Hello,

We sell parts for radio-controlled rock crawlers through our own web shop. We need a metal gear digital servo in the 25 g class to steer 1/12 trucks, and expect to sell 100,000 a year.

It bolts to the truck with four M3 screws on 42.5 x 7.5 mm. The space is 55 mm long, 18 mm wide and 35 mm high, output included. With its lead it may weigh 28 g. Our horns have a 25-tooth, 5.9 mm spline socket up to 3.3 mm deep and an M3 screw. The receiver takes a three-way plug for 0.64 mm square pins at 2.54 mm pitch, and gives 4.8 to 6 V and pulses of 0.5 to 2.5 ms. The lead must reach 180 mm.

At 6 V we want 0.44 N m at stall, 0.15 N m for as long as the driver holds it, 60 degrees in 0.16 s unloaded, and 180 degrees of travel, drawing no more than 6 W. Horns are usually 20 mm long. Wheels jam between rocks, so full stall must be safe for 2 s, and a horn knocked past its travel must not harm the inside. Free play at the horn should stay under 1.5 degrees. Expect dust and splashes.

Servos travel in padded bags and get dropped from about 1 m. Buyers also tug the lead, so it should take 10 N. Stripped gears are our main cause of returns. An owner should be able to change them at home with a small screwdriver, without disturbing the electronics.

We understand that you mould plastics, rubber and metal powder, cast, stamp, machine and grind metal, cut gears, heat-treat and assemble circuit boards, and that you have regular suppliers for motors, bearings, fasteners and wire.

Regards,
Product manager

The designer's answer:

**What the truck asks of the servo**

On a 20 mm horn, 0.44 N m is a side pull of 22 N at the spline. The lasting 0.15 N m is 7.5 N, or about 0.75 kg. The M3 mounting screws leave 39.5 mm between them for the body. Width is the tightest limit, at 18 mm. Heights below count from the case's underside.

**1. A small fast motor and 329 : 1**

I take a brushed coreless motor, 10 mm across and 12 mm long, turning at 20,500 rpm. Divided by 329, that is 62 rpm, or 60 degrees in 0.16 s. The bridge and shunt leave it 2.3 mN m at stall. Five greased meshes at about 90 % each pass 58 %, so 2.3 mN m x 329 x 0.58 = 0.44 N m. A brushless motor would avoid brush wear, but needs a third half-bridge and rotor sensing on a board only 29.2 x 13.3 mm.

**2. Five meshes, because four are too wide**

Four equal meshes need 4.26 : 1 each. With an 11-tooth pinion of module 0.4, the last wheel would have 47 teeth and measure 19.4 mm, more than the whole space. Five meshes (10:32, 11:46, 11:34, 11:31, 11:31) bring it down to 13 mm. The modules grow with the load: 0.2, 0.2, 0.25, 0.3 and 0.4. The tooth force grows from 2.3 N at the motor to 79 N at the output (0.174 N m / 2.2 mm).

**3. The train folds back over the motor**

Laid out in a line, the five centre distances add up to 30.3 mm. With the output gear's and motor's radii that makes 41.8 mm, too long to pass between the mounting screws. So gears 1 and 3 share pin A, and gear 2 sits above the motor. The output and motor axes end up only 17.1 mm apart.

Pin B then stands 1.57 mm from the motor's axis, where it would cut into the motor pinion. I start it above that pinion, in a post of the case, and make wheel 2 a hollow hat that fits over the post.

**4. Pins held at both ends**

Gear 4 carries the most load of the four compound gears. Held only at its foot, its 1.5 mm pin would take 37 N at wheel 4, 7.35 mm above the socket. That alone is 830 MPa. The top cover therefore has a socket 0.6 mm above the middle of that mesh, and bending falls to about 490 MPa with both meshes loaded. Pins A and B are 1 mm and have cover sockets too. The socket ends also keep the gears down, with 0.15 mm of play.

**5. Steel pinions, three brass wheels, toothed joints**

A pinion's teeth meet about three to four times as often as its wheel's, so pinions 2 to 4 are hardened steel. Pinion 1 and the motor pinion carry little and are brass, as are wheels 1 to 3. Wheel 4 is steel too: I estimate 290 MPa at its tooth roots at stall. Brass stands 310, and the press fit would use up the rest.

A plain round press fit would rely on friction alone, and wheel 4's 0.01 mm of interference is gone at the loose end of its tolerance. Instead the teeth of pinions 1 to 4 continue as a shortened stub into a matching broached hole. The teeth carry the torque, so the turned stubs need only 0.01 mm of interference. On wheel 4 the tolerance can make that 0.02 mm, which adds about 240 MPa at the tooth roots. The sum is 530 MPa, where the steel stands about 900. It also closes pinion 4's bore by 0.006 mm, out of at least 0.01 mm of play.

**6. An output that takes knocks**

The shaft runs in a 4 x 7 mm flanged bearing below and a 6 x 10 mm one under the spline, 14.05 mm apart. The upper one has rubber seals, as plain shields would let splashes in round the shaft. It is 3 mm wide, where an open one has 2.5. Horn pull and tooth load together put at most 67 N on the upper bearing and 57 N on the lower.

The steel output gear is pressed on and keyed by a 1.5 x 5 mm pin. At stall the key carries 0.44 N m / 3.2 mm = 138 N, or 18 MPa in shear.

A stop pin in the gear meets two lugs in the top cover 95 degrees each side of neutral, 5 degrees past the travel. At stall it presses with 94 N, which together with the tooth load puts about 90 N on the upper bearing.

**7. Position read at the output itself**

A potentiometer on gear 4 would have to turn 507 degrees and would miss the last mesh's play. I put it under the output, where its 220 degree range covers the 190 degrees between stops. Its split D shaft wedges in a socket whose flat leans in by 0.08 mm, so the feedback has no play.

**8. Three case parts, so that gears can be changed**

With a two-part case, opening the gears would expose the board and wires. Here a middle case has the gears above its deck and the electronics below. Four screws from underneath clamp all three parts. With the screws out, the bottom cover is meant to stay on by a lip 0.08 mm oversize, while the top cover lifts off. The upper bearing is a slip fit because it overhangs wheel 4 and must come off first. The output shaft slips into the lower bearing too, with 0.012 mm of play. Pressed in, it would keep the output gear from being changed at home.

The parts are glass-filled nylon. The three weigh about 7 g. Aluminium has twice the density and would take the servo to about 32 g.

Both seams get a thin bead of non-setting butyl sealant, which runs inside the four screws. It isn't in the model yet. A springy gasket would upset the gears' end play and push the bottom cover off its lip, and silicone could foul the motor's brushes. The sealant stays soft, so the top cover lifts off and closes on it again. Spare gears come with a sachet to top it up.

**9. Board and lead that survive the post**

The board is held between ribs of the case and posts of the bottom cover, so its solder joints don't carry it alone in a drop. Foam separates it from the potentiometer and film from the motor. The motor is glued in.

The lead passes through a rubber sleeve that the bottom cover squeezes by 0.4 mm. It is about 200 mm long outside the case, and ships folded and tied.

The controller is to allow 1 A for 2 s, then hold 0.35 A. At the lasting 0.34 A, the 6 ohm winding makes 0.7 W.

**Making, at 100,000 a year**

- Case parts: injection moulded PA6-GF30. The middle case's pin sockets, bearing seat and motor bore are reamed in one jig, because they set the gear centres. The cover's sockets are reamed from its bearing seat.
- Output shaft: metal injection moulded stainless steel 420, with spline and D socket formed in the mould; seats ground, keyseat milled, thread tapped.
- Output gear, pinions 3 and 4, wheel 4: turned and hobbed. Wheel 4 is cut from bar that is already quenched and tempered, so that no hardening moves its broached hole.
- Wheels 1 to 3, pinion 1, motor pinion: turned from drawn brass pinion wire, which arrives with finished teeth.
- Pinion 2: metal injection moulded, reamed and hardened.
- Stop pin: cold headed. Strain relief: moulded NBR. Foam and film: die-cut. Control board: two-layer FR4, with its parts on the side facing the bottom cover.
- Bought: motor, potentiometer, bearings, gear and key pins, screws, plug, twist tie, sealant.

**Assembly and service**

1. Press the pinions into their wheels; key and press the output gear onto its shaft; press in the stop pin.
2. Press the gear pins and lower bearing into the middle case, then slide in the output.
3. From below, fit the potentiometer, with the output held down, and the motor, its pinion already pressed on. Solder the potentiometer's wires with the board outside; their 25 mm loops allow this. Lay in the board and solder the motor's tabs.
4. Seat the strain relief, threaded on the lead before that was soldered to the board. Lay sealant on the lower seam and press on the bottom cover.
5. From above, fit gears 1, 2, 4 and 3 and the upper bearing, and grease them.
6. Lay sealant on the upper seam. With the output at neutral, fit the top cover and its four screws.

To change gears, the owner reverses steps 6 and 5, and can then lift out the output.

**Check against the brief**

- Space: met; 48 mm over the tabs, 15.7 mm wide, 31.5 mm high with spline and screw heads.
- Mass: to be tested. I estimate 25 g without the lead, whose three wires of 0.2 m at about 3 g/m add 2 g and its plug 0.4 g, so little is left under 28 g for grease and sealant.
- Mounting, horn and plug: met. A 3.3 mm deep horn socket clears the cover by 0.2 mm.
- Lead: length met, about 200 mm; 10 N pull to be tested.
- Supply, pulses and power: 6 V x 1 A = 6 W, with no margin; to be tested with the firmware, which is still to be written.
- Speed: missed; by how much is to be tested. The motor's free speed at 6 V gives 0.16 s, with nothing spare for drag and starting. A smaller ratio would cost stall torque, and more current would pass 6 W. Question to the buyer: may it turn slightly slower?
- Stall torque, and 2 s of it: missed once the winding is warm, otherwise to be tested. The calculation gives 0.44 N m with nothing spare. At 55 K warmer the winding has a fifth more resistance, which leaves about 0.36 N m, so a stronger motor is needed. As 2 s at 6 W can add some 50 K, its supplier has to state the winding's limit. With wheel 4 in steel, brass wheel 3 is the weakest: 16 N on teeth 1.2 mm wide of module 0.25 is only a tenth less for their size than wheel 4's load. At the tight end of its press fit, 0.024 mm, about 140 MPa adds to some 260 at its roots, past brass's 310. The first stall may let them settle slightly, so wheel 3 has to become steel too before release, and its roots are to be checked at that tightest fit.
- Lasting torque: to be tested; I estimate that the winding warms by 55 K.
- Travel: stops and potentiometer leave room for 180 degrees; to be tested with the firmware.
- Knocks past the travel: stops fitted; impact to be tested. At stall the pin's shank already bends at about 500 MPa, so the force of a knock has to be worked out and the pin strengthened to suit.
- Free play: to be tested; estimate 1.2 degrees, of which the slip fit in the lower bearing makes 0.1, and brass flanks will bed in.
- Gear change: missed for the motor pinion, which is pressed on. The four compound gears lift out from above; whether the bottom cover's lip then holds against the squeezed rubber is to be tested. The output shaft follows with its gear, as one spare; whether the potentiometer's wedged shaft lets go and goes back unharmed is to be tested. Question to the buyer: may the motor pinion, loaded by only 2.3 N, stay?
- 1 m drop: to be tested.
- Dust and splashes: to be tested on the closed servo. Sealant closes both seams, the squeezed sleeve the lead's entry, and the upper bearing's rubber seals the shaft. Grease fills that bearing's slip fits, which have only about 0.01 mm of play. The seals' drag on torque and speed has to be measured.
- Volume: the processes suit 100,000 a year.

design.py (build123d, millimetres) builds the pieces and their assembly, and ends with product, the parts list, where each made piece names the folder of its shop programs. Its other words: bodies: what moves as one, the first standing still; joins: how the copies of a body hold; joints: a tree, each at 0 in the pose drawn; flexible: thin and springy; couples: gears, screws, belts and cables; cables: drawn only; order: each copy with the way it comes from, and how far; show: about six seconds of the product at work; beside: lies by the product; in_place: wound, tied or threaded where it sits; yearly: how many are made in a year; spec: the ratings, loads, sizes and flows of such a product; drives: what moves each axis; tools: tool points with their payload; tolerances: datums, sizes and fits that matter, by piece. Part 1 of 2:

FILE: design.py
"""Metal gear digital servo, 25 g class, with its top cover and case screws laid aside."""

import math
from collections import namedtuple

from build123d import *


UP = (Align.CENTER, Align.CENTER, Align.MIN)
DOWN = (Align.CENTER, Align.CENTER, Align.MAX)


def polar(radius, angle, centre=(0, 0)):
    return (centre[0] + radius * math.cos(math.radians(angle)), centre[1] + radius * math.sin(math.radians(angle)))


def level(z):
    return Plane.XY.offset(z)


CLOSED = False  # the servo is drawn open; True fits the top cover and the case screws, as it is sold and used

# ---------------------------------------------------------------- gear train, 329 : 1
# Shift, topping and thinning (each tooth's share of the backlash) are in modules; angle is the pressure angle.
Teeth = namedtuple("Teeth", "count module shift topped thinned angle", defaults=(0, 0.075, 20))
MOTOR_PINION, WHEEL_1 = Teeth(10, 0.2, 0.35, 0.03), Teeth(32, 0.2, -0.35, 0.05)
PINION_1, WHEEL_2 = Teeth(11, 0.2, 0.35), Teeth(46, 0.2, -0.35, 0.05)
PINION_2, WHEEL_3 = Teeth(11, 0.25, 0.35, 0.05), Teeth(34, 0.25, -0.05, 0.05)
PINION_3, WHEEL_4 = Teeth(11, 0.3, 0.2, 0.05, 0.06, 25), Teeth(31, 0.3, -0.2, 0.05, 0.06, 25)
PINION_4, OUTPUT_WHEEL = Teeth(11, 0.4, 0.3, 0, 0.04), Teeth(31, 0.4, -0.3, 0, 0.04)
ROOT_ROUND = 0.33  # height of the full round root, in modules
STUB_D = {PINION_1: 2.5, PINION_2: 2.9, PINION_3: 3.3, PINION_4: 4.3}  # shortened teeth that key each pinion in its wheel
STUB_PRESS = {PINION_1: 0.01, PINION_2: 0.03, PINION_3: 0.01, PINION_4: 0.01}  # light on the turned stubs, as their teeth carry the torque; pinion 2's is as moulded
PRESS = 0.02  # interference on the diameter of seats
SHAFT_PRESS = 0.015  # of the brass pinion on the motor's plain shaft
TOOTH_CHAMFER, FINE_CHAMFER, BORE_CHAMFER = 0.15, 0.08, 0.1


def centres(pinion, wheel):
    return pinion.module * ((pinion.count + wheel.count) / 2 + pinion.shift + wheel.shift)


def tip_d(teeth):
    return teeth.module * (teeth.count + 2 + 2 * teeth.shift - 2 * teeth.topped)


def root_d(teeth):
    return teeth.module * (teeth.count - 2.5 + 2 * teeth.shift)


def base_d(teeth):
    return teeth.module * teeth.count * math.cos(math.radians(teeth.angle))


# Axes: each follows from the one before by its centre distance and a bearing angle.
OUTPUT = (-6.5, 0)
ANGLE_C, ANGLE_A, ANGLE_B = 11, -35, 34  # every wheel passes the top cover's walls by 0.4
PIN_C = polar(centres(PINION_4, OUTPUT_WHEEL), ANGLE_C, OUTPUT)
PIN_A = polar(centres(PINION_3, WHEEL_4), ANGLE_A, PIN_C)
PIN_B = polar(centres(PINION_1, WHEEL_2), ANGLE_B, PIN_A)
ANGLE_MOTOR = math.degrees(math.asin(-PIN_A[1] / centres(MOTOR_PINION, WHEEL_1)))
MOTOR = polar(centres(MOTOR_PINION, WHEEL_1), ANGLE_MOTOR, PIN_A)  # on the centre line

# Gear pins: diameter, length, height of the foot
PIN_D, PIN_C_D = 1.0, 1.5
PIN_A_L, PIN_B_L, PIN_C_L = 10, 6, 14
PIN_A_Z, PIN_B_Z, PIN_C_Z = 16.0, 19.8, 11.0  # pin A goes through to the motor's face
PIN_PRESS, PIN_SLIP = 0.01, 0.01  # in the reamed sockets of the middle case and of the top cover, which shut the pins in
RUNNING = 0.02  # play of a greased pinion on its pin, which is bought at nominal size; pressing on the wheel takes a little of it
BORE_BAND, JIG_POSITION = [-0.01, 0.02], 0.05  # tolerances of a hardened bore, and of the sockets' places
STUB_BANDS = {PINION_1: [-0.004, 0.004], PINION_3: [-0.008, 0.014], PINION_4: [-0.01, 0.011]}  # of the turned stubs; the steel ones as hardened
END_PLAY, GEAR_GAP = 0.15, 0.4  # under the top cover, and between gears that overlap

# Heights of the undersides above the floor, and face widths
WHEEL_1_Z, WHEEL_1_T = 17.9, 0.8
WHEEL_2_Z, WHEEL_2_T, HUB_2_TOP, PINION_2_T = 19.2, 0.8, 22.6, 2.0
HUB_2_D, HUB_2_FLARE, HUB_2_BORE, HUB_2_WEB = 5.7, 0.7, 4.3, 1.0  # hollow of the hub
WHEEL_3_Z, WHEEL_3_T, DISH_3_D, DISH_3_DEPTH = HUB_2_TOP + GEAR_GAP, 1.2, 6.6, 0.3
WHEEL_4_T, DISH_4_D, DISH_4_STEP = 2.1, (7.6, 6.8), 0.3
WHEEL_4_Z = WHEEL_3_Z - GEAR_GAP - WHEEL_4_T
PINION_3_Z = WHEEL_2_Z + WHEEL_2_T + GEAR_GAP  # it stands on pinion 1
PINION_1_T = PINION_3_Z - WHEEL_1_Z - WHEEL_1_T
PINION_4_Z = 14.2
MOTOR_PINION_T = 1.5
MOTOR_PINION_Z = WHEEL_2_Z - GEAR_GAP - MOTOR_PINION_T

# ---------------------------------------------------------------- output
GEAR_Z, GEAR_TOP = 14.3, 19.9
HUB_D, HUB_TOP = 6.8, 23.6
SEAT_D, SEAT_Z = 6.4, 13.0
SHOULDER_D = 4.6  # bears on the lower inner ring only
SPLINE_TEETH, SPLINE_D, SPLINE_ROOT, SPLINE_TOP = 25, 5.9, 5.3, 30.7  # standard 25T servo spline
SPLINE_CHAMFER, SPLINE_RUN_OUT = 0.35, 0.3
HORN_THREAD, HORN_PITCH, HORN_DEPTH, HORN_HOLE, HORN_MOUTH = 3, 0.5, 6, 8, 4.2  # M3 horn screw
HORN_SOCKET, HORN_GAP = 3.3, 0.2  # the deepest socket of a 25T horn, and the room under its hub
SOCKET_DEPTH, CORE_DEPTH = 4.2, 10  # D socket for the potentiometer, and the drafted hollow over it
SOCKET_PLAY, SOCKET_WEDGE = 0.02, 0.08  # its flat leans in and squeezes the split shaft, so that the feedback has no play
KEY_D, KEYWAY_D, KEY_L, KEY_ANGLE = 1.5, 1.53, 5, 90  # the angle counts from the stop pin
STOP_D, STOP_H, STOP_R = 2.0, 2.4, 4.7  # the stop pin's head reaches out past the upper bearing, to the top cover's lugs
STOP_HOLE, STOP_KNURL, STOP_SHANK_L = 1.3, 0.08, 4.5  # its knurled shank in a reamed hole
TRAVEL, OVERTRAVEL, NEUTRAL = 180, 5, 180  # drawn at neutral, where the stop pin points to the lead
Bearing = namedtuple("Bearing", "bore outside width ring flange flange_t", defaults=(0, 0))
UPPER = Bearing(6, 10, 3, 0.45)  # MR106 2RS, whose rubber seals keep splashes out and take the full width
LOWER = Bearing(4, 7, 2.5, 0.35, 8.2, 0.6)  # MF74 ZZ
LOWER_Z = 9.8
FLANGE_Z = LOWER_Z + LOWER.width - LOWER.flange_t
LOWER_JOURNAL, UPPER_JOURNAL = LOWER.bore - 0.012, UPPER.bore - 0.012  # f5: for a gear change the upper bearing lifts off, and the output lifts out of the lower one

# ---------------------------------------------------------------- case
LENGTH, WIDTH, CORNER = 35.5, 15.5, 1.1
SEAM = 0.9  # thickness of the bottom cover
RIM, DECK, WALL = 14.5, 13.7, 1.0
CEILING = DECK - WALL
DRAFT, INNER_R = 0.5, 0.25
SPREAD = (RIM - SEAM) * math.tan(math.radians(DRAFT))
SCREW_EDGE, SCREW_D, SCREW_L, SCREW_HOLE, SCREW_PILOT = 1.4, 1.4, 18, 1.45, 1.2
SCREW_HEAD, SCREW_HEAD_H = 2.6, 0.8  # pan head
SCREW_GRID = (LENGTH - 2 * SCREW_EDGE, WIDTH - 2 * SCREW_EDGE, 2, 2)
POST, LOWER_POST = 2.7, 2.95  # reach of the corner posts from the outer faces, above and below the deck
LEDGE, LIP_T, LIP_H, LIP_GAP = 0.85, 0.5, 0.8, 4.8
BOSS_X, BOSS_W, BOSS_TOP = (4.5, 16.3), 12.4, 17.5
BOSS_CORNERS = {(0, -1): 3.0, (1, -1): 4.5, (1, 1): 3.5, (0, 1): 6.5}  # the far corner, which clears pinion 4
POST_B_D, POST_B_TOP, LAND_B_D, LAND_B_H, PINION_ROOM_TOP = 3.8, 21.4, 2.2, 0.2, 19.1
PAD_D, SOCKET_D, SOCKET_LEAD = 2.4, 3.1, 0.15
TOWER_D, TOWER_Z = 9.0, 9.0
RIB_T, LEDGE_X, LEDGE_Y = 0.9, -8, 5.8  # ribs whose ends seat the board
EJECTOR_D, EJECTOR_AT = 1.6, (0.9, 3.9)
ENTRY_W, ENTRY_TOP = 5.6, 3.7  # notch for the strain relief
SKIRT_T, SKIRT_H, SKIRT_PRESS = 0.9, 1.0, 0.08  # lip of the bottom cover
STAND_D, STAND_GRID = 1.4, (26.6, 8.6, 2, 2)  # posts that hold the board against those ribs

# Top cover, in the heights that it has on the case
COVER_WALL, ROOF_UNDER, ROOF, BRACE_Z = 0.8, 25.9, 26.9, 24.8
CROWN_D, CROWN_HOLE, CROWN_TOP = 12.0, UPPER.outside - 2 * UPPER.ring, SPLINE_TOP - HORN_SOCKET - HORN_GAP  # its lip touches the outer ring only
TAB_Z, TAB_T, TAB_SPAN, TAB_W = 20.0, 2.0, 48, 14.5
TAB_HOLE, TAB_SLOT, TAB_GRID = 3.2, 1.6, (42.5, 7.5, 2, 2)
SEAT_TOP = HUB_TOP + UPPER.width + 0.1  # the output's end play is 0.1
LUG_X, LUG_Z = (0.7, 3.2), GEAR_TOP + 0.35  # the two end stops, from the output's axis; stalled against one, the pin's head presses with 70 MPa

# ---------------------------------------------------------------- electrics
MOTOR_D, MOTOR_L, MOTOR_FACE, MOTOR_NOSE, MOTOR_SHAFT = 10, 12, PIN_A_Z, 3.0, 0.8
MOTOR_TAB_W, MOTOR_TAB_Y = 1.1, 3.6
MOTOR_LUG_W, MOTOR_LUG_R, MOTOR_CAP = 1.2, 5.9, 1.2  # a lug on the end cap clocks the motor, and lets it in one way only
NOSE_BORE, NOSE_DEPTH, GLUE_GAP = MOTOR_NOSE + 0.01, 0.8, 0.06  # the reamed bore centres the motor; glue fills the gap round its can
POT_D, POT_H, POT_BUSH, POT_SHAFT, POT_FLAT = 9.2, 3.8, 6.9, 2.5, 0.75
POT_EAR_R, POT_EAR_ANGLE, POT_EAR_T, POT_EAR_W, POT_SCREW_L = 6.2, -40, 0.6, 3.0, 3.5
POT_PITCH, POT_TAG_X, POT_TAG_Z = 1.5, 6.0, 5.8
POT_WIRE_D, POT_WIRE_BEND, POT_WIRE_Y = 0.6, 1.9, -5.0
POT_WIRE_X = OUTPUT[0] + POT_TAG_X + POT_WIRE_BEND + POT_PITCH  # the middle one of their three holes in the board
BOARD_L, BOARD_W, BOARD_T, BOARD_TOP = 29.2, 13.3, 0.8, 3.7
MOTOR_TAB_HOLE, POT_WIRE_HOLE = 1.5, 0.7
LEAD_PAD_X = -12.6
FOAM_D, FOAM_T, FILM_T = 8, 2, 0.3

# ---------------------------------------------------------------- lead
WIRE_D = 1.3
WIRE_Z = BOARD_TOP - BOARD_T - WIRE_D / 2
RELIEF_L, RELIEF_FLANGE, RELIEF_SQUEEZE = 3.0, 0.6, 0.4  # the bottom cover squeezes the neck onto the wires
PLUG_L, PLUG_W, PLUG_T, PLUG_PITCH, PLUG_REAR = 14, 7.9, 2.7, 2.54, 4  # JR servo plug for 0.64 mm square pins
PLUG_AT, PLUG_TURN = (-53.6, 2.3, 4.03), (26, -9, 22)
HANK_Z = 2.6  # height of the folded lead's middle wire
TIE_AT, TIE_BAND, TIE_TURNS, TIE_T = (-62.5, -4.6, HANK_Z), 3.6, 3, 0.15


# ================================================================ shared sketches
def half_tooth(teeth, radius):
    """Half the angle that an involute tooth fills at that radius."""
    angle = math.radians(teeth.angle)
    involute = lambda a: math.tan(a) - a
    at_pitch = (math.pi / 2 + 2 * teeth.shift * math.tan(angle) - teeth.thinned) / teeth.count
    return math.degrees(at_pitch + involute(angle) - involute(math.acos(min(base_d(teeth) / 2 / radius, 1))))


def tooth(teeth, k, steps, outside=None):
    """Points of the k-th tooth, the first on +x: up one involute, down the other, and through the round root after it."""
    pitch = 360 / teeth.count
    foot, tip = max(root_d(teeth) / 2 + ROOT_ROUND * teeth.module, base_d(teeth) / 2), (outside or tip_d(teeth)) / 2
    flank = [(r, half_tooth(teeth, r)) for r in (foot + (tip - foot) * (step / steps) ** 1.5 for step in range(steps + 1))]
    rising = [polar(r, k * pitch - half) for r, half in flank]
    falling = [polar(r, k * pitch + half) for r, half in reversed(flank)]
    return rising, falling, [falling[-1], polar(root_d(teeth) / 2, (k + 0.5) * pitch), polar(foot, (k + 1) * pitch - flank[0][1])]


def gear_sketch(teeth):
    with BuildSketch(mode=Mode.PRIVATE) as sketch:
        with BuildLine():
            for k in range(teeth.count):
                rising, falling, root = tooth(teeth, k, 6)
                Spline(*rising)
                RadiusArc(rising[-1], falling[0], -tip_d(teeth) / 2)
                Spline(*falling)
                ThreePointArc(*root)
        make_face()
    return sketch.sketch


def inner_points(arc, steps):
    return [tuple(arc @ (step / steps))[:2] for step in range(1, steps)]


def tooth_corners(teeth, steps, outside=None, tip_steps=1):
    """The same outline as a polygon, with that many steps in each flank and root, and in each tip."""
    corners = []
    for k in range(teeth.count):
        rising, falling, root = tooth(teeth, k, steps, outside)
        tip = Edge.make_three_point_arc(rising[-1], polar((outside or tip_d(teeth)) / 2, k * 360 / teeth.count), falling[0])
        corners += [*rising, *inner_points(tip, tip_steps), *falling, *inner_points(Edge.make_three_point_arc(*root), steps)]
    return corners


def star(pinion):
    """Corners of the hole in a wheel that grips its pinion's stub; its crests follow the stub's round tips."""
    tight = 1 - STUB_PRESS[pinion] / STUB_D[pinion]
    return [(x * tight, y * tight) for x, y in tooth_corners(pinion, 3, STUB_D[pinion], tip_steps=6)]


def half_section(points):
    """A profile of (radius, height) to revolve about z."""
    with BuildSketch(Plane.XZ, mode=Mode.PRIVATE) as sketch:
        Polygon(*points, align=None)
    return sketch.sketch


def room_sketch(z, length, width, post, rounding=0):
    """The inside of a case part: a rectangle less its four corner posts."""
    with BuildSketch(level(z), mode=Mode.PRIVATE) as sketch:
        Rectangle(length, width)
        with GridLocations(LENGTH, WIDTH, 2, 2):
            RectangleRounded(2 * post, 2 * post, post - SCREW_EDGE, mode=Mode.SUBTRACT)
        if rounding:
            fillet([v for v in sketch.vertices() if abs(v.X) > length / 2 - 0.01 or abs(v.Y) > width / 2 - 0.01], rounding)
    return sketch.sketch


def chamber(mouth, end, length, width, post):
    """The same as a solid, from its mouth up to its far end, with draft and rounded corners."""
    lean = (end - mouth) * math.tan(math.radians(DRAFT))
    with BuildPart(mode=Mode.PRIVATE) as room:
        loft([room_sketch(mouth, length, width, post, INNER_R), room_sketch(end, length - 2 * lean, width - 2 * lean, post + lean, INNER_R)], ruled=True)
        fillet(room.edges().group_by(Axis.Z)[-1], INNER_R - 0.05)
    return room.part


def d_sketch(z, play=0, wedge=0):
    with BuildSketch(level(z), mode=Mode.PRIVATE) as sketch:
        Circle(POT_SHAFT / 2 + play)
        with Locations((POT_FLAT + play - wedge, 0)):
            Rectangle(POT_SHAFT, 2 * POT_SHAFT, align=(Align.MIN, Align.CENTER), mode=Mode.SUBTRACT)
    return sketch.sketch


ROOM = (LENGTH + 2 * SPREAD - 2 * WALL, WIDTH + 2 * SPREAD - 2 * WALL)
POT_EARS = [polar(POT_EAR_R, POT_EAR_ANGLE + half) for half in (0, 180)]
PINION_ROOM = (MOTOR_NOSE - 0.1, MOTOR_NOSE - 0.16)
# Reamed sockets: place, diameter, height of the far end and of the mouth
CASE_SOCKETS = [(PIN_A, PIN_D - PIN_PRESS, PIN_A_Z, WHEEL_1_Z), (PIN_B, PIN_D - PIN_PRESS, PIN_B_Z, POST_B_TOP), (PIN_C, PIN_C_D - PIN_PRESS, PIN_C_Z, PINION_4_Z)]
BEARING_BORE = LOWER.outside - PRESS
COVER_SOCKETS = [(at, d + PIN_SLIP, pin_top + END_PLAY, gear_top + END_PLAY) for at, d, pin_top, gear_top in (
    (PIN_A, PIN_D, PIN_A_Z + PIN_A_L, WHEEL_3_Z + WHEEL_3_T - DISH_3_DEPTH),
    (PIN_B, PIN_D, PIN_B_Z + PIN_B_L, HUB_2_TOP + PINION_2_T),
    (PIN_C, PIN_C_D, PIN_C_Z + PIN_C_L, WHEEL_4_Z + WHEEL_4_T - 2 * DISH_4_STEP))]


# ================================================================ case
def make_middle_case(reamed=True):
    """Moulded; the pin sockets, the bearing seat and the motor's bore are then reamed in one jig."""
    lip_l, lip_w = LENGTH - 2 * LEDGE, WIDTH - 2 * LEDGE
    with BuildPart() as case:
        with BuildSketch(level(SEAM)):
            RectangleRounded(LENGTH + 2 * SPREAD, WIDTH + 2 * SPREAD, CORNER + SPREAD)
        extrude(amount=RIM - SEAM, taper=DRAFT)
        fillet(case.edges().group_by(Axis.Z)[-1], 0.2)

        # locating lip, broken beside the output gear, and the sunk deck inside it
        extrude(room_sketch(RIM, lip_l, lip_w, POST + 0.1), amount=LIP_H)
        with BuildSketch(level(RIM)):
            with Locations(OUTPUT):
                Rectangle(LIP_GAP, WIDTH)
            with Locations((LENGTH / 2, 0)), GridLocations(1, WIDTH, 1, 2):
                Rectangle(2 * (POST + 0.65), 2 * (POST + 0.95))
        extrude(amount=LIP_H, mode=Mode.SUBTRACT)
        with BuildSketch(level(DECK)):
            add(room_sketch(0, lip_l - 2 * LIP_T, lip_w - 2 * LIP_T, POST + 0.1 + LIP_T))
            with Locations(OUTPUT):
                Circle(tip_d(OUTPUT_WHEEL) / 2 + 0.25)
            with Locations((PIN_A[0] + 1.5, 0)):
                Rectangle(LENGTH, WIDTH, align=(Align.MIN, Align.CENTER), mode=Mode.SUBTRACT)
        extrude(amount=RIM + LIP_H - DECK, mode=Mode.SUBTRACT)

        # motor boss
        with BuildSketch(level(DECK)) as plan:
            with Locations((BOSS_X[0], 0)):
                Rectangle(BOSS_X[1] - BOSS_X[0], BOSS_W, align=(Align.MIN, Align.CENTER))
            for (end, side), radius in BOSS_CORNERS.items():
                fillet(plan.vertices().sort_by_distance((BOSS_X[end], side * BOSS_W / 2, 0))[0], radius)
        extrude(amount=BOSS_TOP - DECK, taper=1.5)
        fillet(case.edges().group_by(Axis.Z)[-1], 0.3)

        # seats of the three gear pins
        with Locations((*PIN_A, BOSS_TOP)):
            Cylinder(PAD_D / 2, WHEEL_1_Z - BOSS_TOP, align=UP)
        with Locations((*PIN_B, BOSS_TOP)):
            Cone(POST_B_D / 2, POST_B_D / 2 - 0.1, POST_B_TOP - LAND_B_H - BOSS_TOP, align=UP)
            Cylinder(LAND_B_D / 2, POST_B_TOP - BOSS_TOP, align=UP)
        with Locations((*PIN_C, DECK)):
            Cylinder(SOCKET_D / 2, PINION_4_Z - DECK, align=UP)

        # lower chamber with the bearing tower and the potentiometer's bosses
        add(chamber(SEAM, CEILING, *ROOM, LOWER_POST), mode=Mode.SUBTRACT)
        with BuildSketch(level(CEILING)):
            with Locations(OUTPUT):
                Circle(TOWER_D / 2)
                SlotCenterToCenter(2 * POT_EAR_R, POT_EAR_W, rotation=POT_EAR_ANGLE)
        extrude(amount=TOWER_Z - CEILING, taper=DRAFT)
        with Locations((*OUTPUT, CEILING)):
            Cylinder(LOWER.flange / 2 + 0.2 + WALL, CEILING - FLANGE_Z + WALL, align=DOWN)
        with Locations((*PIN_C, CEILING)):
            Cone(SOCKET_D / 2 - 0.1, SOCKET_D / 2, CEILING - PIN_C_Z + WALL, align=DOWN)
        with Locations((-LENGTH / 2, 0, SEAM)):
            Box(3 * WALL, ENTRY_W, ENTRY_TOP - SEAM, align=UP, mode=Mode.SUBTRACT)

        # ribs that guide the motor and seat the board; the two at the far wall take the motor's lug between them
        with BuildSketch(level(CEILING)):
            for x, y in ((MOTOR[0], -MOTOR_D / 2 - 0.1), (LEDGE_X, -LEDGE_Y), (LEDGE_X, LEDGE_Y), *[(MOTOR[0] + side * (MOTOR_LUG_W + RIB_T - 0.06) / 2, MOTOR_D / 2 + 0.1) for side in (-1, 1)]):
                wall = math.copysign(WIDTH - WALL, y) / 2
                with Locations((x, (y + wall) / 2)):
                    Rectangle(RIB_T, abs(wall - y))
        extrude(amount=BOARD_TOP - CEILING, taper=DRAFT)

        # motor socket, and the room for its pinion
        with Locations((*MOTOR, MOTOR_FACE)):
            Cone(MOTOR_D / 2 + GLUE_GAP + 0.03, MOTOR_D / 2 + GLUE_GAP, MOTOR_FACE - CEILING, align=DOWN, mode=Mode.SUBTRACT)
            Cone(PINION_ROOM[0] / 2, PINION_ROOM[1] / 2, PINION_ROOM_TOP - MOTOR_FACE, align=UP, mode=Mode.SUBTRACT)

        # recess for the lower bearing's flange, over the cored seat
        with Locations((*OUTPUT, FLANGE_Z)):
            Cone(LOWER.flange / 2 + 0.15, LOWER.flange / 2 + 0.2, DECK - FLANGE_Z, align=UP, mode=Mode.SUBTRACT)
            Cone(LOWER.outside / 2 - 0.2, LOWER.outside / 2 - 0.17, FLANGE_Z - TOWER_Z, align=DOWN, mode=Mode.SUBTRACT)
            Cone(LOWER.outside / 2 - 0.2, LOWER.outside / 2 + SOCKET_LEAD, 0.2 + SOCKET_LEAD, align=DOWN, mode=Mode.SUBTRACT)

        # holes
        if reamed:
            for at, d, foot, mouth in CASE_SOCKETS:
                with Locations((*at, mouth)):
                    CounterSinkHole(d / 2, d / 2 + SOCKET_LEAD, mouth - foot, counter_sink_angle=90)
            with Locations((*OUTPUT, FLANGE_Z)):
                Hole(BEARING_BORE / 2, FLANGE_Z - TOWER_Z)
            with Locations((*MOTOR, MOTOR_FACE)):
                Cylinder(NOSE_BORE / 2, NOSE_DEPTH, align=UP, mode=Mode.SUBTRACT)
        with Locations((*OUTPUT, TOWER_Z)), Locations(*POT_EARS):
            Cone(SCREW_PILOT / 2 + 0.015, SCREW_PILOT / 2 - 0.015, POT_SCREW_L, align=UP, mode=Mode.SUBTRACT)
        with Locations((0, 0, SEAM)), GridLocations(*SCREW_GRID):
            Cone(SCREW_HOLE / 2 + SPREAD, SCREW_HOLE / 2, RIM - SEAM, align=UP, mode=Mode.SUBTRACT)
        with Locations((EJECTOR_AT[0], -EJECTOR_AT[1], DECK)):
            Hole(EJECTOR_D / 2, 0.1)  # ejector mark
    return case.part


def make_bottom_cover():
    with BuildPart() as cover:
        with BuildSketch():
            RectangleRounded(LENGTH + 2 * SPREAD, WIDTH + 2 * SPREAD, CORNER + SPREAD)
        extrude(amount=SEAM)
        chamfer(cover.edges().group_by(Axis.Z)[0], 0.15)
        # lip that sits tight in the middle case, open at the strain relief
        with BuildSketch(level(SEAM)):
            add(room_sketch(0, ROOM[0] + SKIRT_PRESS, ROOM[1] + SKIRT_PRESS, LOWER_POST + 0.3))
            add(room_sketch(0, ROOM[0] - 2 * SKIRT_T, ROOM[1] - 2 * SKIRT_T, LOWER_POST + 0.3 + SKIRT_T), mode=Mode.SUBTRACT)
            with Locations((-LENGTH / 2, 0)):
                Rectangle(4 * WALL, ENTRY_W + 2 * RELIEF_FLANGE + 0.2, mode=Mode.SUBTRACT)
        extrude(amount=SKIRT_H)
        chamfer([e for e in cover.edges().group_by(Axis.Z)[-1] if abs(e.center().Y) > ROOM[1] / 2], 0.3)
        with Locations((0, 0, SEAM)), GridLocations(*STAND_GRID):
            Cone(STAND_D / 2, STAND_D / 2 - 0.1, BOARD_TOP - BOARD_T - SEAM, align=UP)
        with GridLocations(*SCREW_GRID):
            Hole(SCREW_HOLE / 2 + 0.025)  # the pan heads bear flat, straight under the middle case's posts
    return cover.part


def make_top_cover(reamed=True):
    """Moulded; the pin sockets are then reamed in a jig that centres on the bearing seat."""
    spread = (TAB_Z - RIM) * math.tan(math.radians(DRAFT))
    inside = (LENGTH - 2 * COVER_WALL, WIDTH - 2 * COVER_WALL)
    with BuildPart() as cover:
        with BuildSketch(level(TAB_Z)) as waist:
            RectangleRounded(LENGTH + 2 * spread, WIDTH + 2 * spread, CORNER + spread)
        extrude(waist.sketch, amount=RIM - TAB_Z, taper=DRAFT)
        extrude(waist.sketch, amount=ROOF - TAB_Z, taper=DRAFT)
        fillet(cover.edges().group_by(Axis.Z)[-1], 0.8)
        with Locations((*OUTPUT, ROOF)):
            Cone(CROWN_D / 2, CROWN_D / 2 - 0.2, CROWN_TOP - ROOF, align=UP)

        # two ribbed mounting tabs with open holes
        with BuildSketch(level(TAB_Z)):
            RectangleRounded(TAB_SPAN, TAB_W, 1)
            with GridLocations(*TAB_GRID):
                Circle(TAB_HOLE / 2, mode=Mode.SUBTRACT)
            with GridLocations(TAB_SPAN, *TAB_GRID[1:]):
                Rectangle(TAB_SPAN - TAB_GRID[0], TAB_SLOT, mode=Mode.SUBTRACT)
        extrude(amount=TAB_T)
        with BuildSketch(Plane.XZ):
            foot, head = TAB_SPAN / 2 - 0.6, LENGTH / 2 - COVER_WALL / 2
            Polygon((-foot, TAB_Z + TAB_T), (foot, TAB_Z + TAB_T), (head, TAB_Z + 2 * TAB_T), (-head, TAB_Z + 2 * TAB_T), align=None)
        extrude(amount=RIB_T / 2, both=True)

        # gear chamber and bearing seat
        add(chamber(RIM, ROOF_UNDER, *inside, POST), mode=Mode.SUBTRACT)
        with Locations((*OUTPUT, ROOF_UNDER)):
            Cone(CROWN_D / 2 - 0.15, CROWN_D / 2 - 0.1, ROOF_UNDER - HUB_TOP, align=DOWN)
        with Locations(OUTPUT):
            with Locations((0, 0, HUB_TOP)):
                Cylinder(UPPER.outside / 2 + 0.005, SEAT_TOP - HUB_TOP, align=UP, mode=Mode.SUBTRACT)
                Cone(UPPER.outside / 2 + 0.3, UPPER.outside / 2 + 0.005, 0.5, align=UP, mode=Mode.SUBTRACT)
            with Locations((0, 0, SEAT_TOP)):
                Cylinder(CROWN_HOLE / 2, CROWN_TOP - SEAT_TOP, align=UP, mode=Mode.SUBTRACT)

        # two lugs on the side walls let the bearing pass, and cradle the stop pin's head at each end of its swing
        with BuildSketch(level(ROOF_UNDER)):
            with Locations((OUTPUT[0] + LUG_X[0], 0)):
                Rectangle(LUG_X[1] - LUG_X[0], WIDTH - COVER_WALL, align=(Align.MIN, Align.CENTER))
            with Locations(OUTPUT):
                Circle(UPPER.outside / 2 + 0.03, mode=Mode.SUBTRACT)
        extrude(amount=LUG_Z - ROOF_UNDER, taper=DRAFT)
        with Locations((*OUTPUT, LUG_Z)):
            Cone(UPPER.outside / 2 + 0.3, UPPER.outside / 2, 0.3, align=UP, mode=Mode.SUBTRACT)
            with Locations(*[polar(STOP_R, NEUTRAL + side * (TRAVEL / 2 + OVERTRAVEL)) for side in (-1, 1)]):
                Cylinder(STOP_D / 2, GEAR_TOP + STOP_H + GEAR_GAP - LUG_Z, align=UP, mode=Mode.SUBTRACT)

        # pin sockets, whose ends keep the gears down; ribs brace the two that are loaded most
        with Locations(*[(x, 0, ROOF_UNDER) for x, _ in (PIN_A, PIN_C)]):
            Box(RIB_T, WIDTH - COVER_WALL, ROOF_UNDER - BRACE_Z, align=DOWN)
        for (at, d, floor, mouth), pinion in zip(COVER_SOCKETS, (PINION_3, PINION_2, PINION_4)):
            boss = min(d + 1.6, root_d(pinion)) / 2
            with Locations((*at, ROOF_UNDER)):
                Cone(boss, boss + 0.07, ROOF_UNDER - mouth, align=DOWN)
            if reamed:
                with Locations(Plane((*at, mouth), z_dir=(0, 0, -1))):
                    CounterSinkHole(d / 2, d / 2 + SOCKET_LEAD, floor - mouth, counter_sink_angle=90)
        with Locations((0, 0, RIM)), GridLocations(*SCREW_GRID):
            Cone(SCREW_PILOT / 2 + 0.02, SCREW_PILOT / 2 - 0.02, SCREW_L - RIM + 1, align=UP, mode=Mode.SUBTRACT)
    return cover.part


def make_strain_relief():
    """Along x, with its neck in the end wall from x = 0 inward, and the wires at z = 0."""
    low, high = SEAM - WIRE_Z, ENTRY_TOP - WIRE_Z
    stands = (Align.CENTER, Align.MIN)
    with BuildPart() as relief:
        with BuildSketch(Plane.YZ), Locations((0, low)):
            Rectangle(ENTRY_W, high - low + RELIEF_SQUEEZE, align=stands)
        extrude(amount=WALL)
        for x, length in ((WALL, 0.8), (0, -0.8)):
            with BuildSketch(Plane.YZ.offset(x)), Locations((0, low)):
                Rectangle(ENTRY_W + 2 * RELIEF_FLANGE, high - low + RELIEF_SQUEEZE + RELIEF_FLANGE, align=stands)
            extrude(amount=length)
        with BuildSketch(Plane.YZ):
            RectangleRounded(ENTRY_W, high - low, 1)
        extrude(amount=-RELIEF_L)
        with BuildSketch(Plane.YZ):
            SlotCenterToCenter(2 * WIRE_D, WIRE_D)
        extrude(amount=2 * RELIEF_L, both=True, mode=Mode.SUBTRACT)
    return relief.part


# ================================================================ output
def make_output_shaft():
    """In the heights that it has in the case; the stop pin's side is +x."""
    journal, upper_top = LOWER_Z + LOWER.width, HUB_TOP + UPPER.width
    with BuildPart() as shaft:
        revolve(half_section([
            (0, LOWER_Z), (LOWER_JOURNAL / 2 - 0.15, LOWER_Z), (LOWER_JOURNAL / 2, LOWER_Z + 0.3), (LOWER_JOURNAL / 2, journal),
            (SHOULDER_D / 2, journal), (SHOULDER_D / 2 + 0.02, SEAT_Z), (SEAT_D / 2 + PRESS / 2, SEAT_Z + 0.6), (SEAT_D / 2 + PRESS / 2, GEAR_TOP),
            (HUB_D / 2, GEAR_TOP), (HUB_D / 2, HUB_TOP), (UPPER_JOURNAL / 2, HUB_TOP), (UPPER_JOURNAL / 2, upper_top - 0.3), (SPLINE_D / 2, upper_top),
            (SPLINE_D / 2, SPLINE_TOP - SPLINE_CHAMFER), (SPLINE_D / 2 - SPLINE_CHAMFER, SPLINE_TOP), (0, SPLINE_TOP)]), Axis.Z)
        # spline
        with BuildSketch(level(upper_top + SPLINE_RUN_OUT)):
            with PolarLocations(SPLINE_ROOT / 2, SPLINE_TEETH):
                Polygon((0, -0.06), (0.5, -0.42), (0.5, 0.42), (0, 0.06), align=None)
        extrude(amount=SPLINE_TOP - upper_top, mode=Mode.SUBTRACT)
        # keyseat for the round key, running out in the hub
        with BuildSketch(Plane((*polar(SEAT_D / 2, KEY_ANGLE), GEAR_TOP - KEY_L / 2), x_dir=(0, 0, 1), z_dir=(*polar(1, KEY_ANGLE), 0))):
            SlotCenterToCenter(KEY_L, KEY_D)
        extrude(amount=KEY_D, mode=Mode.SUBTRACT)
        with Locations((*polar(SEAT_D / 2, KEY_ANGLE), GEAR_TOP)):
            Cylinder(KEY_D / 2, KEY_L, align=DOWN, mode=Mode.SUBTRACT)
            with Locations((0, 0, 0), (0, 0, -KEY_L)):
                Sphere(KEY_D / 2, mode=Mode.SUBTRACT)
        with Locations((0, 0, SPLINE_TOP)):
            CounterSinkHole(HORN_THREAD / 2, HORN_MOUTH / 2, HORN_DEPTH, counter_sink_angle=90)
            Hole((HORN_THREAD - HORN_PITCH) / 2, HORN_HOLE)
        # D socket
        throat = d_sketch(LOWER_Z + SOCKET_DEPTH, SOCKET_PLAY, SOCKET_WEDGE)
        loft([d_sketch(LOWER_Z, SOCKET_PLAY), throat], ruled=True, mode=Mode.SUBTRACT)
        extrude(throat, amount=CORE_DEPTH - SOCKET_DEPTH, taper=1, mode=Mode.SUBTRACT)
        chamfer(shaft.faces().sort_by(Axis.Z)[0].inner_wires()[0].edges(), 0.2)
    return shaft.part


def make_output_gear():
    face, tip, bore = GEAR_TOP - GEAR_Z, tip_d(OUTPUT_WHEEL) / 2, SEAT_D / 2
    with BuildPart() as gear:
        revolve(half_section([(bore + 0.3, 0), (tip, 0), (tip, face - 0.25), (tip - 0.25, face), (bore + 0.05, face), (bore, face - 0.05), (bore, 0.3)]), Axis.Z)
        extrude(gear_sketch(OUTPUT_WHEEL), amount=face, mode=Mode.INTERSECT)
        with Locations(polar(SEAT_D / 2, KEY_ANGLE)):
            Hole(KEYWAY_D / 2)
        with Locations((STOP_R, 0)):
            Hole(STOP_HOLE / 2)
    return gear.part


def stop_pin_profile():
    """The head stands on z = 0."""
    head, shank = STOP_D / 2, (STOP_HOLE + STOP_KNURL) / 2
    return [(0, -STOP_SHANK_L), (shank - 0.15, -STOP_SHANK_L), (shank, 0.3 - STOP_SHANK_L), (shank, 0), (head, 0), (head, STOP_H - 0.15), (head - 0.15, STOP_H), (0, STOP_H)]


def make_stop_pin():
    with BuildPart() as pin:
        revolve(half_section(stop_pin_profile()), Axis.Z)
    return pin.part


def make_inner_ring(size):
    with BuildPart() as ring:
        Cylinder(size.bore / 2 + size.ring, size.width, align=UP)
        Hole(size.bore / 2)
        chamfer(ring.edges().filter_by(GeomType.CIRCLE).group_by(SortBy.RADIUS)[0], 0.1)
    return ring.part


def make_outer_ring(size):
    """With the shields or seals that hide the balls."""
    out, lip, seal, top = size.outside / 2, size.outside / 2 - size.ring, size.bore / 2 + size.ring + 0.04, size.width
    side = [(seal, 0.12), (lip - 0.45, 0.12), (lip - 0.25, 0.4), (lip, 0.4), (lip, 0), (out - 0.15, 0), (out, 0.15)]
    with BuildPart() as ring:
        revolve(half_section(side + [(r, top - z) for r, z in reversed(side)]), Axis.Z)
        if size.flange:
            with BuildSketch(level(top)):
                Circle(size.flange / 2)
                Circle(lip, mode=Mode.SUBTRACT)
            extrude(amount=-size.flange_t)
    return ring.part


def make_pin(d, length):
    with BuildPart() as pin:
        Cylinder(d / 2, length, align=UP)
        chamfer(pin.edges().filter_by(GeomType.CIRCLE), d / 10)
    return pin.part


# ================================================================ compound gears
def make_pinion(teeth, face, bore, stub_below=0, stub_above=0):
    """The full teeth stand on z = 0; the stub is the same teeth, shortened."""
    with BuildPart() as pinion:
        with Locations((0, 0, -stub_below)):
            Cylinder(STUB_D[teeth] / 2, stub_below + face + stub_above, align=UP)
        chamfer(pinion.edges().filter_by(GeomType.CIRCLE).sort_by(Axis.Z)[0 if stub_below else -1], FINE_CHAMFER)
        Cylinder(tip_d(teeth) / 2, face, align=UP)
        chamfer(pinion.edges().filter_by(GeomType.CIRCLE).group_by(SortBy.RADIUS)[-1].sort_by(Axis.Z)[-1 if stub_below else 0], TOOTH_CHAMFER)
        extrude(gear_sketch(teeth), amount=2 * face, both=True, mode=Mode.INTERSECT)
        Hole((bore + RUNNING) / 2)
    return pinion.part


def make_pinion_1():
    return make_pinion(PINION_1, PINION_1_T, PIN_D, stub_below=WHEEL_1_T)


def make_pinion_2():
    return make_pinion(PINION_2, PINION_2_T, PIN_D, stub_below=HUB_2_TOP - POST_B_TOP)


def make_pinion_3():
    return make_pinion(PINION_3, WHEEL_3_Z - PINION_3_Z, PIN_D, stub_above=WHEEL_3_T - DISH_3_DEPTH)


def make_pinion_4():
    return make_pinion(PINION_4, WHEEL_4_Z - PINION_4_Z, PIN_C_D, stub_above=WHEEL_4_T - 2 * DISH_4_STEP)


def make_motor_pinion():
    bore = (MOTOR_SHAFT - SHAFT_PRESS) / 2
    with BuildPart() as pinion:
        extrude(gear_sketch(MOTOR_PINION), amount=MOTOR_PINION_T)
        with Locations(Plane.XY.reverse()):
            CounterSinkHole(bore, bore + BORE_CHAMFER, counter_sink_angle=90)
    return pinion.part


def make_wheel_1():
    return make_flat_wheel(WHEEL_1, WHEEL_1_T, FINE_CHAMFER, [], PINION_1)


def make_wheel_2():
    """A hat in one piece; its hollow goes over the post of pin B."""
    height, tip, hub, hollow = HUB_2_TOP - WHEEL_2_Z, tip_d(WHEEL_2) / 2, HUB_2_D / 2, HUB_2_BORE / 2
    with BuildPart() as wheel:
        with BuildSketch(Plane.XZ):
            with BuildLine():
                Polyline((hub, WHEEL_2_T + HUB_2_FLARE), (hub, height - TOOTH_CHAMFER), (hub - TOOTH_CHAMFER, height), (0, height), (0, height - HUB_2_WEB), (hollow, height - HUB_2_WEB), (hollow, 0),
                         (tip + FINE_CHAMFER, 0), (tip + FINE_CHAMFER, WHEEL_2_T - 2 * FINE_CHAMFER), (tip - FINE_CHAMFER, WHEEL_2_T), (hub + HUB_2_FLARE, WHEEL_2_T))
                RadiusArc((hub + HUB_2_FLARE, WHEEL_2_T), (hub, WHEEL_2_T + HUB_2_FLARE), HUB_2_FLARE)
            make_face()
        revolve(axis=Axis.Z)
        with BuildSketch():
            add(gear_sketch(WHEEL_2))
            Polygon(*star(PINION_2), align=None, mode=Mode.SUBTRACT)
        extrude(amount=height, mode=Mode.INTERSECT)
    return wheel.part


def wheel_3_dish():
    return [(DISH_3_D / 2, WHEEL_3_T), (DISH_3_D / 2 - 2 * DISH_3_DEPTH, WHEEL_3_T - DISH_3_DEPTH)]


def wheel_4_dish():
    outer, inner = DISH_4_D
    return [(outer / 2, WHEEL_4_T), (outer / 2 - 0.1, WHEEL_4_T - DISH_4_STEP), (inner / 2, WHEEL_4_T - DISH_4_STEP), (inner / 2 - 0.1, WHEEL_4_T - 2 * DISH_4_STEP)]


def make_flat_wheel(teeth, face, edge, dish, pinion):
    tip = tip_d(teeth) / 2
    with BuildPart() as wheel:
        revolve(half_section([(0, 0), (tip + edge, 0), (tip + edge, face - 2 * edge), (tip - edge, face), *dish, (0, dish[-1][1] if dish else face)]), Axis.Z)
        with BuildSketch():
            add(gear_sketch(teeth))
            Polygon(*star(pinion), align=None, mode=Mode.SUBTRACT)
        extrude(amount=face, mode=Mode.INTERSECT)
    return wheel.part


def make_wheel_3():
    return make_flat_wheel(WHEEL_3, WHEEL_3_T, FINE_CHAMFER, wheel_3_dish(), PINION_3)


def make_wheel_4():
    return make_flat_wheel(WHEEL_4, WHEEL_4_T, TOOTH_CHAMFER, wheel_4_dish(), PINION_4)


# ================================================================ electrics
def make_motor():
    """The front face lies on z = 0; two solder tabs leave the rear, and the rear bush is open, so that an anvil can back the shaft."""
    with BuildPart() as can:
        Cylinder(MOTOR_D / 2, MOTOR_L, align=DOWN)
        fillet(can.edges().filter_by(GeomType.CIRCLE), 0.4)
        Cylinder(MOTOR_NOSE / 2, 0.5, align=UP)
        with Locations((0, 0, -MOTOR_L)), GridLocations(1, 2 * MOTOR_TAB_Y, 1, 2):
            Box(MOTOR_TAB_W, 0.3, 1.8, align=DOWN)
        with Locations((0, 0, -MOTOR_L)):
            Box(MOTOR_LUG_W, MOTOR_LUG_R, MOTOR_CAP, align=(Align.CENTER, Align.MIN, Align.MIN))
        with Locations((0, 0, -MOTOR_CAP)):
            Cylinder(MOTOR_D / 2 - 0.6, MOTOR_L - 2 * MOTOR_CAP, align=DOWN, mode=Mode.SUBTRACT)
        Hole(MOTOR_SHAFT / 2 + 0.02)
    return can.part


def make_motor_rotor():
    with BuildPart() as rotor:
        with Locations((0, 0, 0.2 - MOTOR_L)):
            Cylinder(MOTOR_SHAFT / 2, MOTOR_L - 0.2 + MOTOR_PINION_Z + MOTOR_PINION_T - MOTOR_FACE, align=UP)
        chamfer(rotor.edges().filter_by(GeomType.CIRCLE), 0.08)
        with Locations((0, 0, -1.3)):
            Cylinder(MOTOR_D / 2 - 0.8, MOTOR_L - 2.6, align=DOWN)
    return rotor.part


def make_potentiometer():
    """The mounting face lies on z = 0; three solder tags point to +x."""
    with BuildPart() as pot:
        Cylinder(POT_D / 2, POT_H, align=DOWN)
        Cylinder(POT_BUSH / 2, 0.6, align=UP)
        chamfer(pot.edges().group_by(Axis.Z)[-1], 0.2)
        with BuildSketch():
            SlotCenterToCenter(2 * POT_EAR_R, POT_EAR_W, rotation=POT_EAR_ANGLE)
            with Locations(*POT_EARS):
                Circle(SCREW_HOLE / 2 + 0.05, mode=Mode.SUBTRACT)
        extrude(amount=-POT_EAR_T)
        with Locations((POT_TAG_X, 0, POT_TAG_Z - TOWER_Z)), GridLocations(1, POT_PITCH, 1, 3):
            Box(2.5, 0.8, 0.3, align=(Align.MAX, Align.CENTER, Align.CENTER))
        with Locations((0, 0, -1.6)):
            Cylinder(POT_BUSH / 2, 1, align=DOWN, mode=Mode.SUBTRACT)
        Hole(POT_SHAFT / 2 + 0.02, 2)
    return pot.part


def make_potentiometer_shaft():
    with BuildPart() as shaft:
        with Locations((0, 0, -1.65)):
            Cylinder(POT_BUSH / 2 - 0.1, 0.9, align=DOWN)  # wiper carrier
            Cylinder(POT_SHAFT / 2, 2.3, align=UP)
        extrude(d_sketch(0.65), amount=4)
        chamfer(shaft.edges().group_by(Axis.Z)[-1], 0.2)
        with Locations((-0.1, 0, 1)):
            Box(0.4, POT_SHAFT, 4, align=UP, mode=Mode.SUBTRACT)  # slit
    return shaft.part


def make_screw(length):
    with BuildPart() as screw:
        Cylinder(SCREW_HEAD / 2, SCREW_HEAD_H, align=UP)
        fillet(screw.edges().group_by(Axis.Z)[-1], 0.4)
        Cylinder(SCREW_D / 2, length, align=DOWN)
        chamfer(screw.edges().group_by(Axis.Z)[0], 0.3)
        with Locations((0, 0, SCREW_HEAD_H)), PolarLocations(0, 2, angular_range=180):
            Box(1.4, 0.35, 0.5, align=DOWN, mode=Mode.SUBTRACT)
    return screw.part


def make_board():
    """The parts stand on +z, which faces the bottom cover."""
    with BuildPart() as board:
        with BuildSketch():
            RectangleRounded(BOARD_L, BOARD_W, 1)
            with Locations((MOTOR[0], 0)), GridLocations(1, 2 * MOTOR_TAB_Y, 1, 2):
                Circle(MOTOR_TAB_HOLE / 2, mode=Mode.SUBTRACT)
            with Locations((POT_WIRE_X, -POT_WIRE_Y)), GridLocations(POT_PITCH, 1, 3, 1):
                Circle(POT_WIRE_HOLE / 2, mode=Mode.SUBTRACT)
        extrude(amount=BOARD_T)
    return board.part


def make_foam_pad():
    with BuildPart() as pad:
        Cylinder(FOAM_D / 2, FOAM_T, align=UP)
    return pad.part


FILM = (MOTOR_D - 1, 2 * MOTOR_TAB_Y - 0.6, 1)  # fills the space between the motor's tabs


def make_insulating_film():
    with BuildPart() as film:
        with BuildSketch():
            RectangleRounded(*FILM)
        extrude(amount=FILM_T)
    return film.part


# ================================================================ lead
def make_plug_housing():
    """The wires enter at x = 0; the three ways lie along z."""
    along = (Align.MIN, Align.CENTER, Align.CENTER)
    with BuildPart() as plug:
        Box(PLUG_L, PLUG_T - 0.2, PLUG_W - 0.3, align=along)
        chamfer(plug.edges().filter_by(Axis.X).group_by(Axis.Y)[-1], 0.5)  # keys the plug
        chamfer(plug.faces().sort_by(Axis.X)[-1].edges(), 0.15)
        Box(PLUG_REAR, PLUG_T, PLUG_W, align=along)
        with Locations(*[(0, 0, k * PLUG_PITCH) for k in (-1, 0, 1)]):
            Box(PLUG_L - 1, 1.6, 1.6, align=along, mode=Mode.SUBTRACT)
            Box(PLUG_L, 1.1, 1.1, align=along, mode=Mode.SUBTRACT)
            with Locations((PLUG_REAR + 3, PLUG_T / 2, 0)):
                Box(2.5, 1.4, 1.3, align=along, mode=Mode.SUBTRACT)  # windows of the latches
    return plug.part


def make_plug_contact():
    along = (Align.MIN, Align.CENTER, Align.CENTER)
    with BuildPart() as contact:
        with Locations((1, 0, 0)):
            Box(PLUG_L - 2, 1.6, 1.6, align=along)
            with Locations((PLUG_L / 2 - 1, 0, 0)):
                Box(PLUG_L / 2, 0.64, 0.64, align=along, mode=Mode.SUBTRACT)
            Cylinder(WIRE_D / 2, 4, rotation=(0, 90, 0), align=UP, mode=Mode.SUBTRACT)
    return contact.part


def make_twist_tie():
    """Adjoining turns of foil band round the four strands of the hank, along x."""
    with BuildPart() as tie:
        for turn in range(TIE_TURNS):
            swell = TIE_T * (1 + 0.6 * (turn % 2))
            with BuildSketch(Plane.YZ.offset((turn - TIE_TURNS / 2) * TIE_BAND)):
                RectangleRounded(4 * WIRE_D + 2 * swell, 3 * WIRE_D + 2 * swell, WIRE_D / 2 + swell)
                RectangleRounded(4 * WIRE_D, 3 * WIRE_D, WIRE_D / 2, mode=Mode.SUBTRACT)
            extrude(amount=TIE_BAND)
        # the twisted ends
        for k in range(5):
            with BuildSketch(Plane.XZ.offset(2 * WIRE_D + TIE_T / 2 + 0.45 * k)):
                Ellipse(1.3 - 0.1 * k, 0.45, rotation=35 * k)
        loft()
    return tie.part


PLUG_PLACE = Location(PLUG_AT, PLUG_TURN)
END_WALL = -LENGTH / 2 - SPREAD


def strand(k, *xs):
    """The k-th strand through the tie, counted from the front, standing on edge."""
    return [((TIE_AT[0] + x, TIE_AT[1] + (k - 2.5) * WIRE_D, TIE_AT[2]), 90) for x in xs]


def loop(*points):
    return [((x, y, HANK_Z), 90) for x, y in points]


# The middle wire of the ribbon from the board to the plug, with the ribbon's roll: 0 flat, 90 on edge.
RIBBON = [
    *[((x, 0, WIRE_Z), 0) for x in (LEAD_PAD_X, END_WALL + 2, END_WALL, END_WALL - RELIEF_L)],
    ((-25, 0, 2.1), -15), ((-30, -0.4, 2), -25), ((-37, -1.4, 2), -25), ((-43, -1.9, 2), -15), ((-49, -2.2, 2.2), 20), ((-54, -3.4, 2.5), 70),
    *strand(3, 5.5, 0, -5.5),
    *loop((-73, -4.8), (-78.5, -5.8), (-81.6, -6.4), (-82.6, -7.4), (-81.4, -8.2), (-78, -7.6), (-73, -6.3)),
    *strand(2, -5.5, 0, 5.5),
    *loop((-52, -5.6), (-46, -6.6), (-41, -6.1), (-38.2, -6.2), (-37.6, -7.3), (-38.8, -8.4), (-42, -8.8), (-46.5, -8.5), (-52, -7)),
    *strand(1, 5.5, 0, -5.5),
    *loop((-73, -7.7), (-78, -9), (-82.6, -9.8), (-85.6, -8.2), (-84.6, -5.4), (-79.5, -4.4), (-73, -3.4)),
    *strand(4, -5.5, 0, 4.5),
    ((-56.2, -0.4, 3.1), 85),
]

def lead_wire(way):
    """One wire of the ribbon: -1 white, 0 red, 1 black."""
    into_plug = [(PLUG_PLACE * Pos(x, 0, way * PLUG_PITCH)).position for x in (0.5, PLUG_REAR)]
    middle = [Vector(point) for point, _ in RIBBON] + [PLUG_PLACE.position]
    through = []
    for k, (_, roll) in enumerate(RIBBON):
        ahead = (middle[k + 1] - middle[k]).normalized()
        heading = (ahead + (middle[k] - middle[k - 1]).normalized()).normalized() if k else ahead
        flat, upright = polar(way * WIRE_D, roll)
        through.append(["case", middle[k] + heading.cross(Vector(0, 0, 1)) * flat + Vector(0, 0, upright), heading])
    return through + [["case", point, PLUG_PLACE.x_axis.direction] for point in into_plug]


def pot_wire(way):
    """A loop of 25 mm or more between tag and hole, so that it is soldered with the board outside the case; it folds into the bay beside the motor."""
    tag, x, bend = OUTPUT[0] + POT_TAG_X, POT_WIRE_X - way * POT_PITCH, POT_WIRE_BEND
    turn, top = ROOM[1] / 2 - POT_WIRE_D - bend, POT_TAG_Z + 2 * bend
    stations = [((tag, way * POT_PITCH, POT_TAG_Z), (1, 0, 0)), ((x, POT_PITCH + bend, POT_TAG_Z), (0, 1, 0)), ((x, turn, POT_TAG_Z), (0, 1, 0)), ((x, turn + bend, top - bend), (0, 0, 1)),
                ((x, turn, top), (0, -1, 0)), ((x, POT_WIRE_Y + bend, top), (0, -1, 0)), ((x, POT_WIRE_Y, top - bend), (0, 0, -1)), ((x, POT_WIRE_Y, BOARD_TOP - 0.2), (0, 0, -1))]
    return [["case", point, heading] for point, heading in stations]


# ================================================================ assembly
def meshed(pinion, wheel, wheel_turn, bearing):
    """The turn of a pinion that lies at that bearing from its wheel."""
    return bearing + 180 + 180 / pinion.count + (bearing - wheel_turn) * wheel.count / pinion.count


TURN_4 = meshed(PINION_4, OUTPUT_WHEEL, NEUTRAL, ANGLE_C)
TURN_3 = meshed(PINION_3, WHEEL_4, TURN_4, ANGLE_A)
TURN_2 = meshed(PINION_2, WHEEL_3, TURN_3, ANGLE_B)
TURN_1 = meshed(PINION_1, WHEEL_2, TURN_2, ANGLE_B + 180)
TURN_MOTOR = meshed(MOTOR_PINION, WHEEL_1, TURN_1, ANGLE_MOTOR)
COVER_AT, SCREWS_AT = (38, 16), (34, -13)  # laid aside


def place(at, z, turn=0):
    return Location((*at, z), turn % 360)


if CLOSED:
    COVER_PLACE, SCREW_PLACES = Location(), [spot * Rot(180, 0, 0) for spot in GridLocations(*SCREW_GRID)]
else:
    lean = math.degrees(math.atan((SCREW_HEAD - SCREW_D) / 2 / (SCREW_L - 0.3)))
    COVER_PLACE, SCREW_PLACES = place(COVER_AT, -RIM, 90), [Location((SCREWS_AT[0], SCREWS_AT[1] - 3.5 * k, SCREW_HEAD / 2), (0, lean - 90, 0)) for k in range(4)]

if __name__ == "__main__":
    pot_screw, case_screw, contact = make_screw(POT_SCREW_L), make_screw(SCREW_L), make_plug_contact()
    assembly = Compound(children=[
        Location((0, 0, 0)) * make_middle_case(),  # Middle case-1
        Location((0, 0, 0)) * make_bottom_cover(),  # Bottom cover-1
        Location((END_WALL, 0, WIRE_Z)) * make_strain_relief(),  # Strain relief-1
        place(PIN_A, PIN_A_Z) * make_pin(PIN_D, PIN_A_L),  # Gear pin A-1
        place(PIN_B, PIN_B_Z) * make_pin(PIN_D, PIN_B_L),  # Gear pin B-1
        place(PIN_C, PIN_C_Z) * make_pin(PIN_C_D, PIN_C_L),  # Gear pin C-1
        place(OUTPUT, LOWER_Z) * make_outer_ring(LOWER),  # Lower bearing outer ring-1
        place(OUTPUT, LOWER_Z) * make_inner_ring(LOWER),  # Lower bearing inner ring-1
        place(OUTPUT, HUB_TOP) * make_outer_ring(UPPER),  # Upper bearing outer ring-1
        place(OUTPUT, HUB_TOP) * make_inner_ring(UPPER),  # Upper bearing inner ring-1
        place(OUTPUT, 0, NEUTRAL) * make_output_shaft(),  # Output shaft-1
        place(OUTPUT, GEAR_Z, NEUTRAL) * make_output_gear(),  # Output gear-1
        place(polar(SEAT_D / 2, NEUTRAL + KEY_ANGLE, OUTPUT), GEAR_TOP - KEY_L) * make_pin(KEY_D, KEY_L),  # Key pin-1
        place(polar(STOP_R, NEUTRAL, OUTPUT), GEAR_TOP) * make_stop_pin(),  # Stop pin-1
        place(PIN_C, PINION_4_Z, TURN_4) * make_pinion_4(),  # Pinion 4-1
        place(PIN_C, WHEEL_4_Z, TURN_4) * make_wheel_4(),  # Wheel 4-1
        place(PIN_A, PINION_3_Z, TURN_3) * make_pinion_3(),  # Pinion 3-1
        place(PIN_A, WHEEL_3_Z, TURN_3) * make_wheel_3(),  # Wheel 3-1
        place(PIN_B, HUB_2_TOP, TURN_2) * make_pinion_2(),  # Pinion 2-1
        place(PIN_B, WHEEL_2_Z, TURN_2) * make_wheel_2(),  # Wheel 2-1
        place(PIN_A, WHEEL_1_Z + WHEEL_1_T, TURN_1) * make_pinion_1(),  # Pinion 1-1
        place(PIN_A, WHEEL_1_Z, TURN_1) * make_wheel_1(),  # Wheel 1-1
        place(MOTOR, MOTOR_PINION_Z, TURN_MOTOR) * make_motor_pinion(),  # Motor pinion-1
        place(MOTOR, MOTOR_FACE) * make_motor(),  # Motor-1
        place(MOTOR, MOTOR_FACE, TURN_MOTOR) * make_motor_rotor(),  # Motor rotor-1
        place(OUTPUT, TOWER_Z) * make_potentiometer(),  # Potentiometer-1
        place(OUTPUT, TOWER_Z, NEUTRAL) * make_potentiometer_shaft(),  # Potentiometer shaft-1
        *[Location((OUTPUT[0] + x, y, TOWER_Z - POT_EAR_T), (180, 0, 0)) * pot_screw for x, y in POT_EARS],  # Potentiometer screw
        Location((0, 0, BOARD_TOP), (180, 0, 0)) * make_board(),  # Control board-1
        place(OUTPUT, BOARD_TOP) * make_foam_pad(),  # Foam pad-1
        place(MOTOR, BOARD_TOP) * make_insulating_film(),  # Insulating film-1
        PLUG_PLACE * make_plug_housing(),  # Plug housing-1
        *[PLUG_PLACE * Pos(0, 0, way * PLUG_PITCH) * contact for way in (-1, 0, 1)],  # Plug contact
        Location(TIE_AT) * make_twist_tie(),  # Twist tie-1
        COVER_PLACE * make_top_cover(),  # Top cover-1
        *[spot * case_screw for spot in SCREW_PLACES],  # Case screw
    ])

NYLON, BRASS = {"material": "PA6-GF30", "finish": "black plastic"}, {"material": "brass C360", "finish": "brass"}
MOTOR_NAME = "brushed coreless DC motor 10 x 12, shaft 0.8, lug on the end cap, 6 V, 20500 rpm, 2.4 mN m at 1 A stalled"
POT_NAME = "servo potentiometer 9 mm, 5k linear, 220 deg, split D shaft 2.5"
UPPER_NAME, LOWER_NAME = "ball bearing MR106 2RS, 6 x 10 x 3", "flanged ball bearing MF74 ZZ 4 x 7 x 2.5"
PLUG_NAME = "JR servo plug, 3 ways, 2.54 mm pitch, 6 V 3 A"
VERTICAL, FROM_ABOVE, FROM_BELOW = [0, 0, 1], {"from": [0, 0, 1], "travel": 22}, {"from": [0, 0, -1], "travel": 22}
CONTACTS = [f"Plug contact-{k}" for k in (1, 2, 3)]
CASE_SCREWS = [f"Case screw-{k}" for k in (1, 2, 3, 4)]
HARD_BORE = {"at": [0, 0, 1], "size": BORE_BAND}
STALL, HORN_R = 0.44, 20  # N m, and the radius of the user's horn
LOW, HIGH = -TRAVEL / 2, TRAVEL / 2


def gear_pin(d, length):
    return {"bought": f"hardened and ground miniature dowel pin {d:g} x {length:g}, steel", "material": "hardened steel", "finish": "steel"}
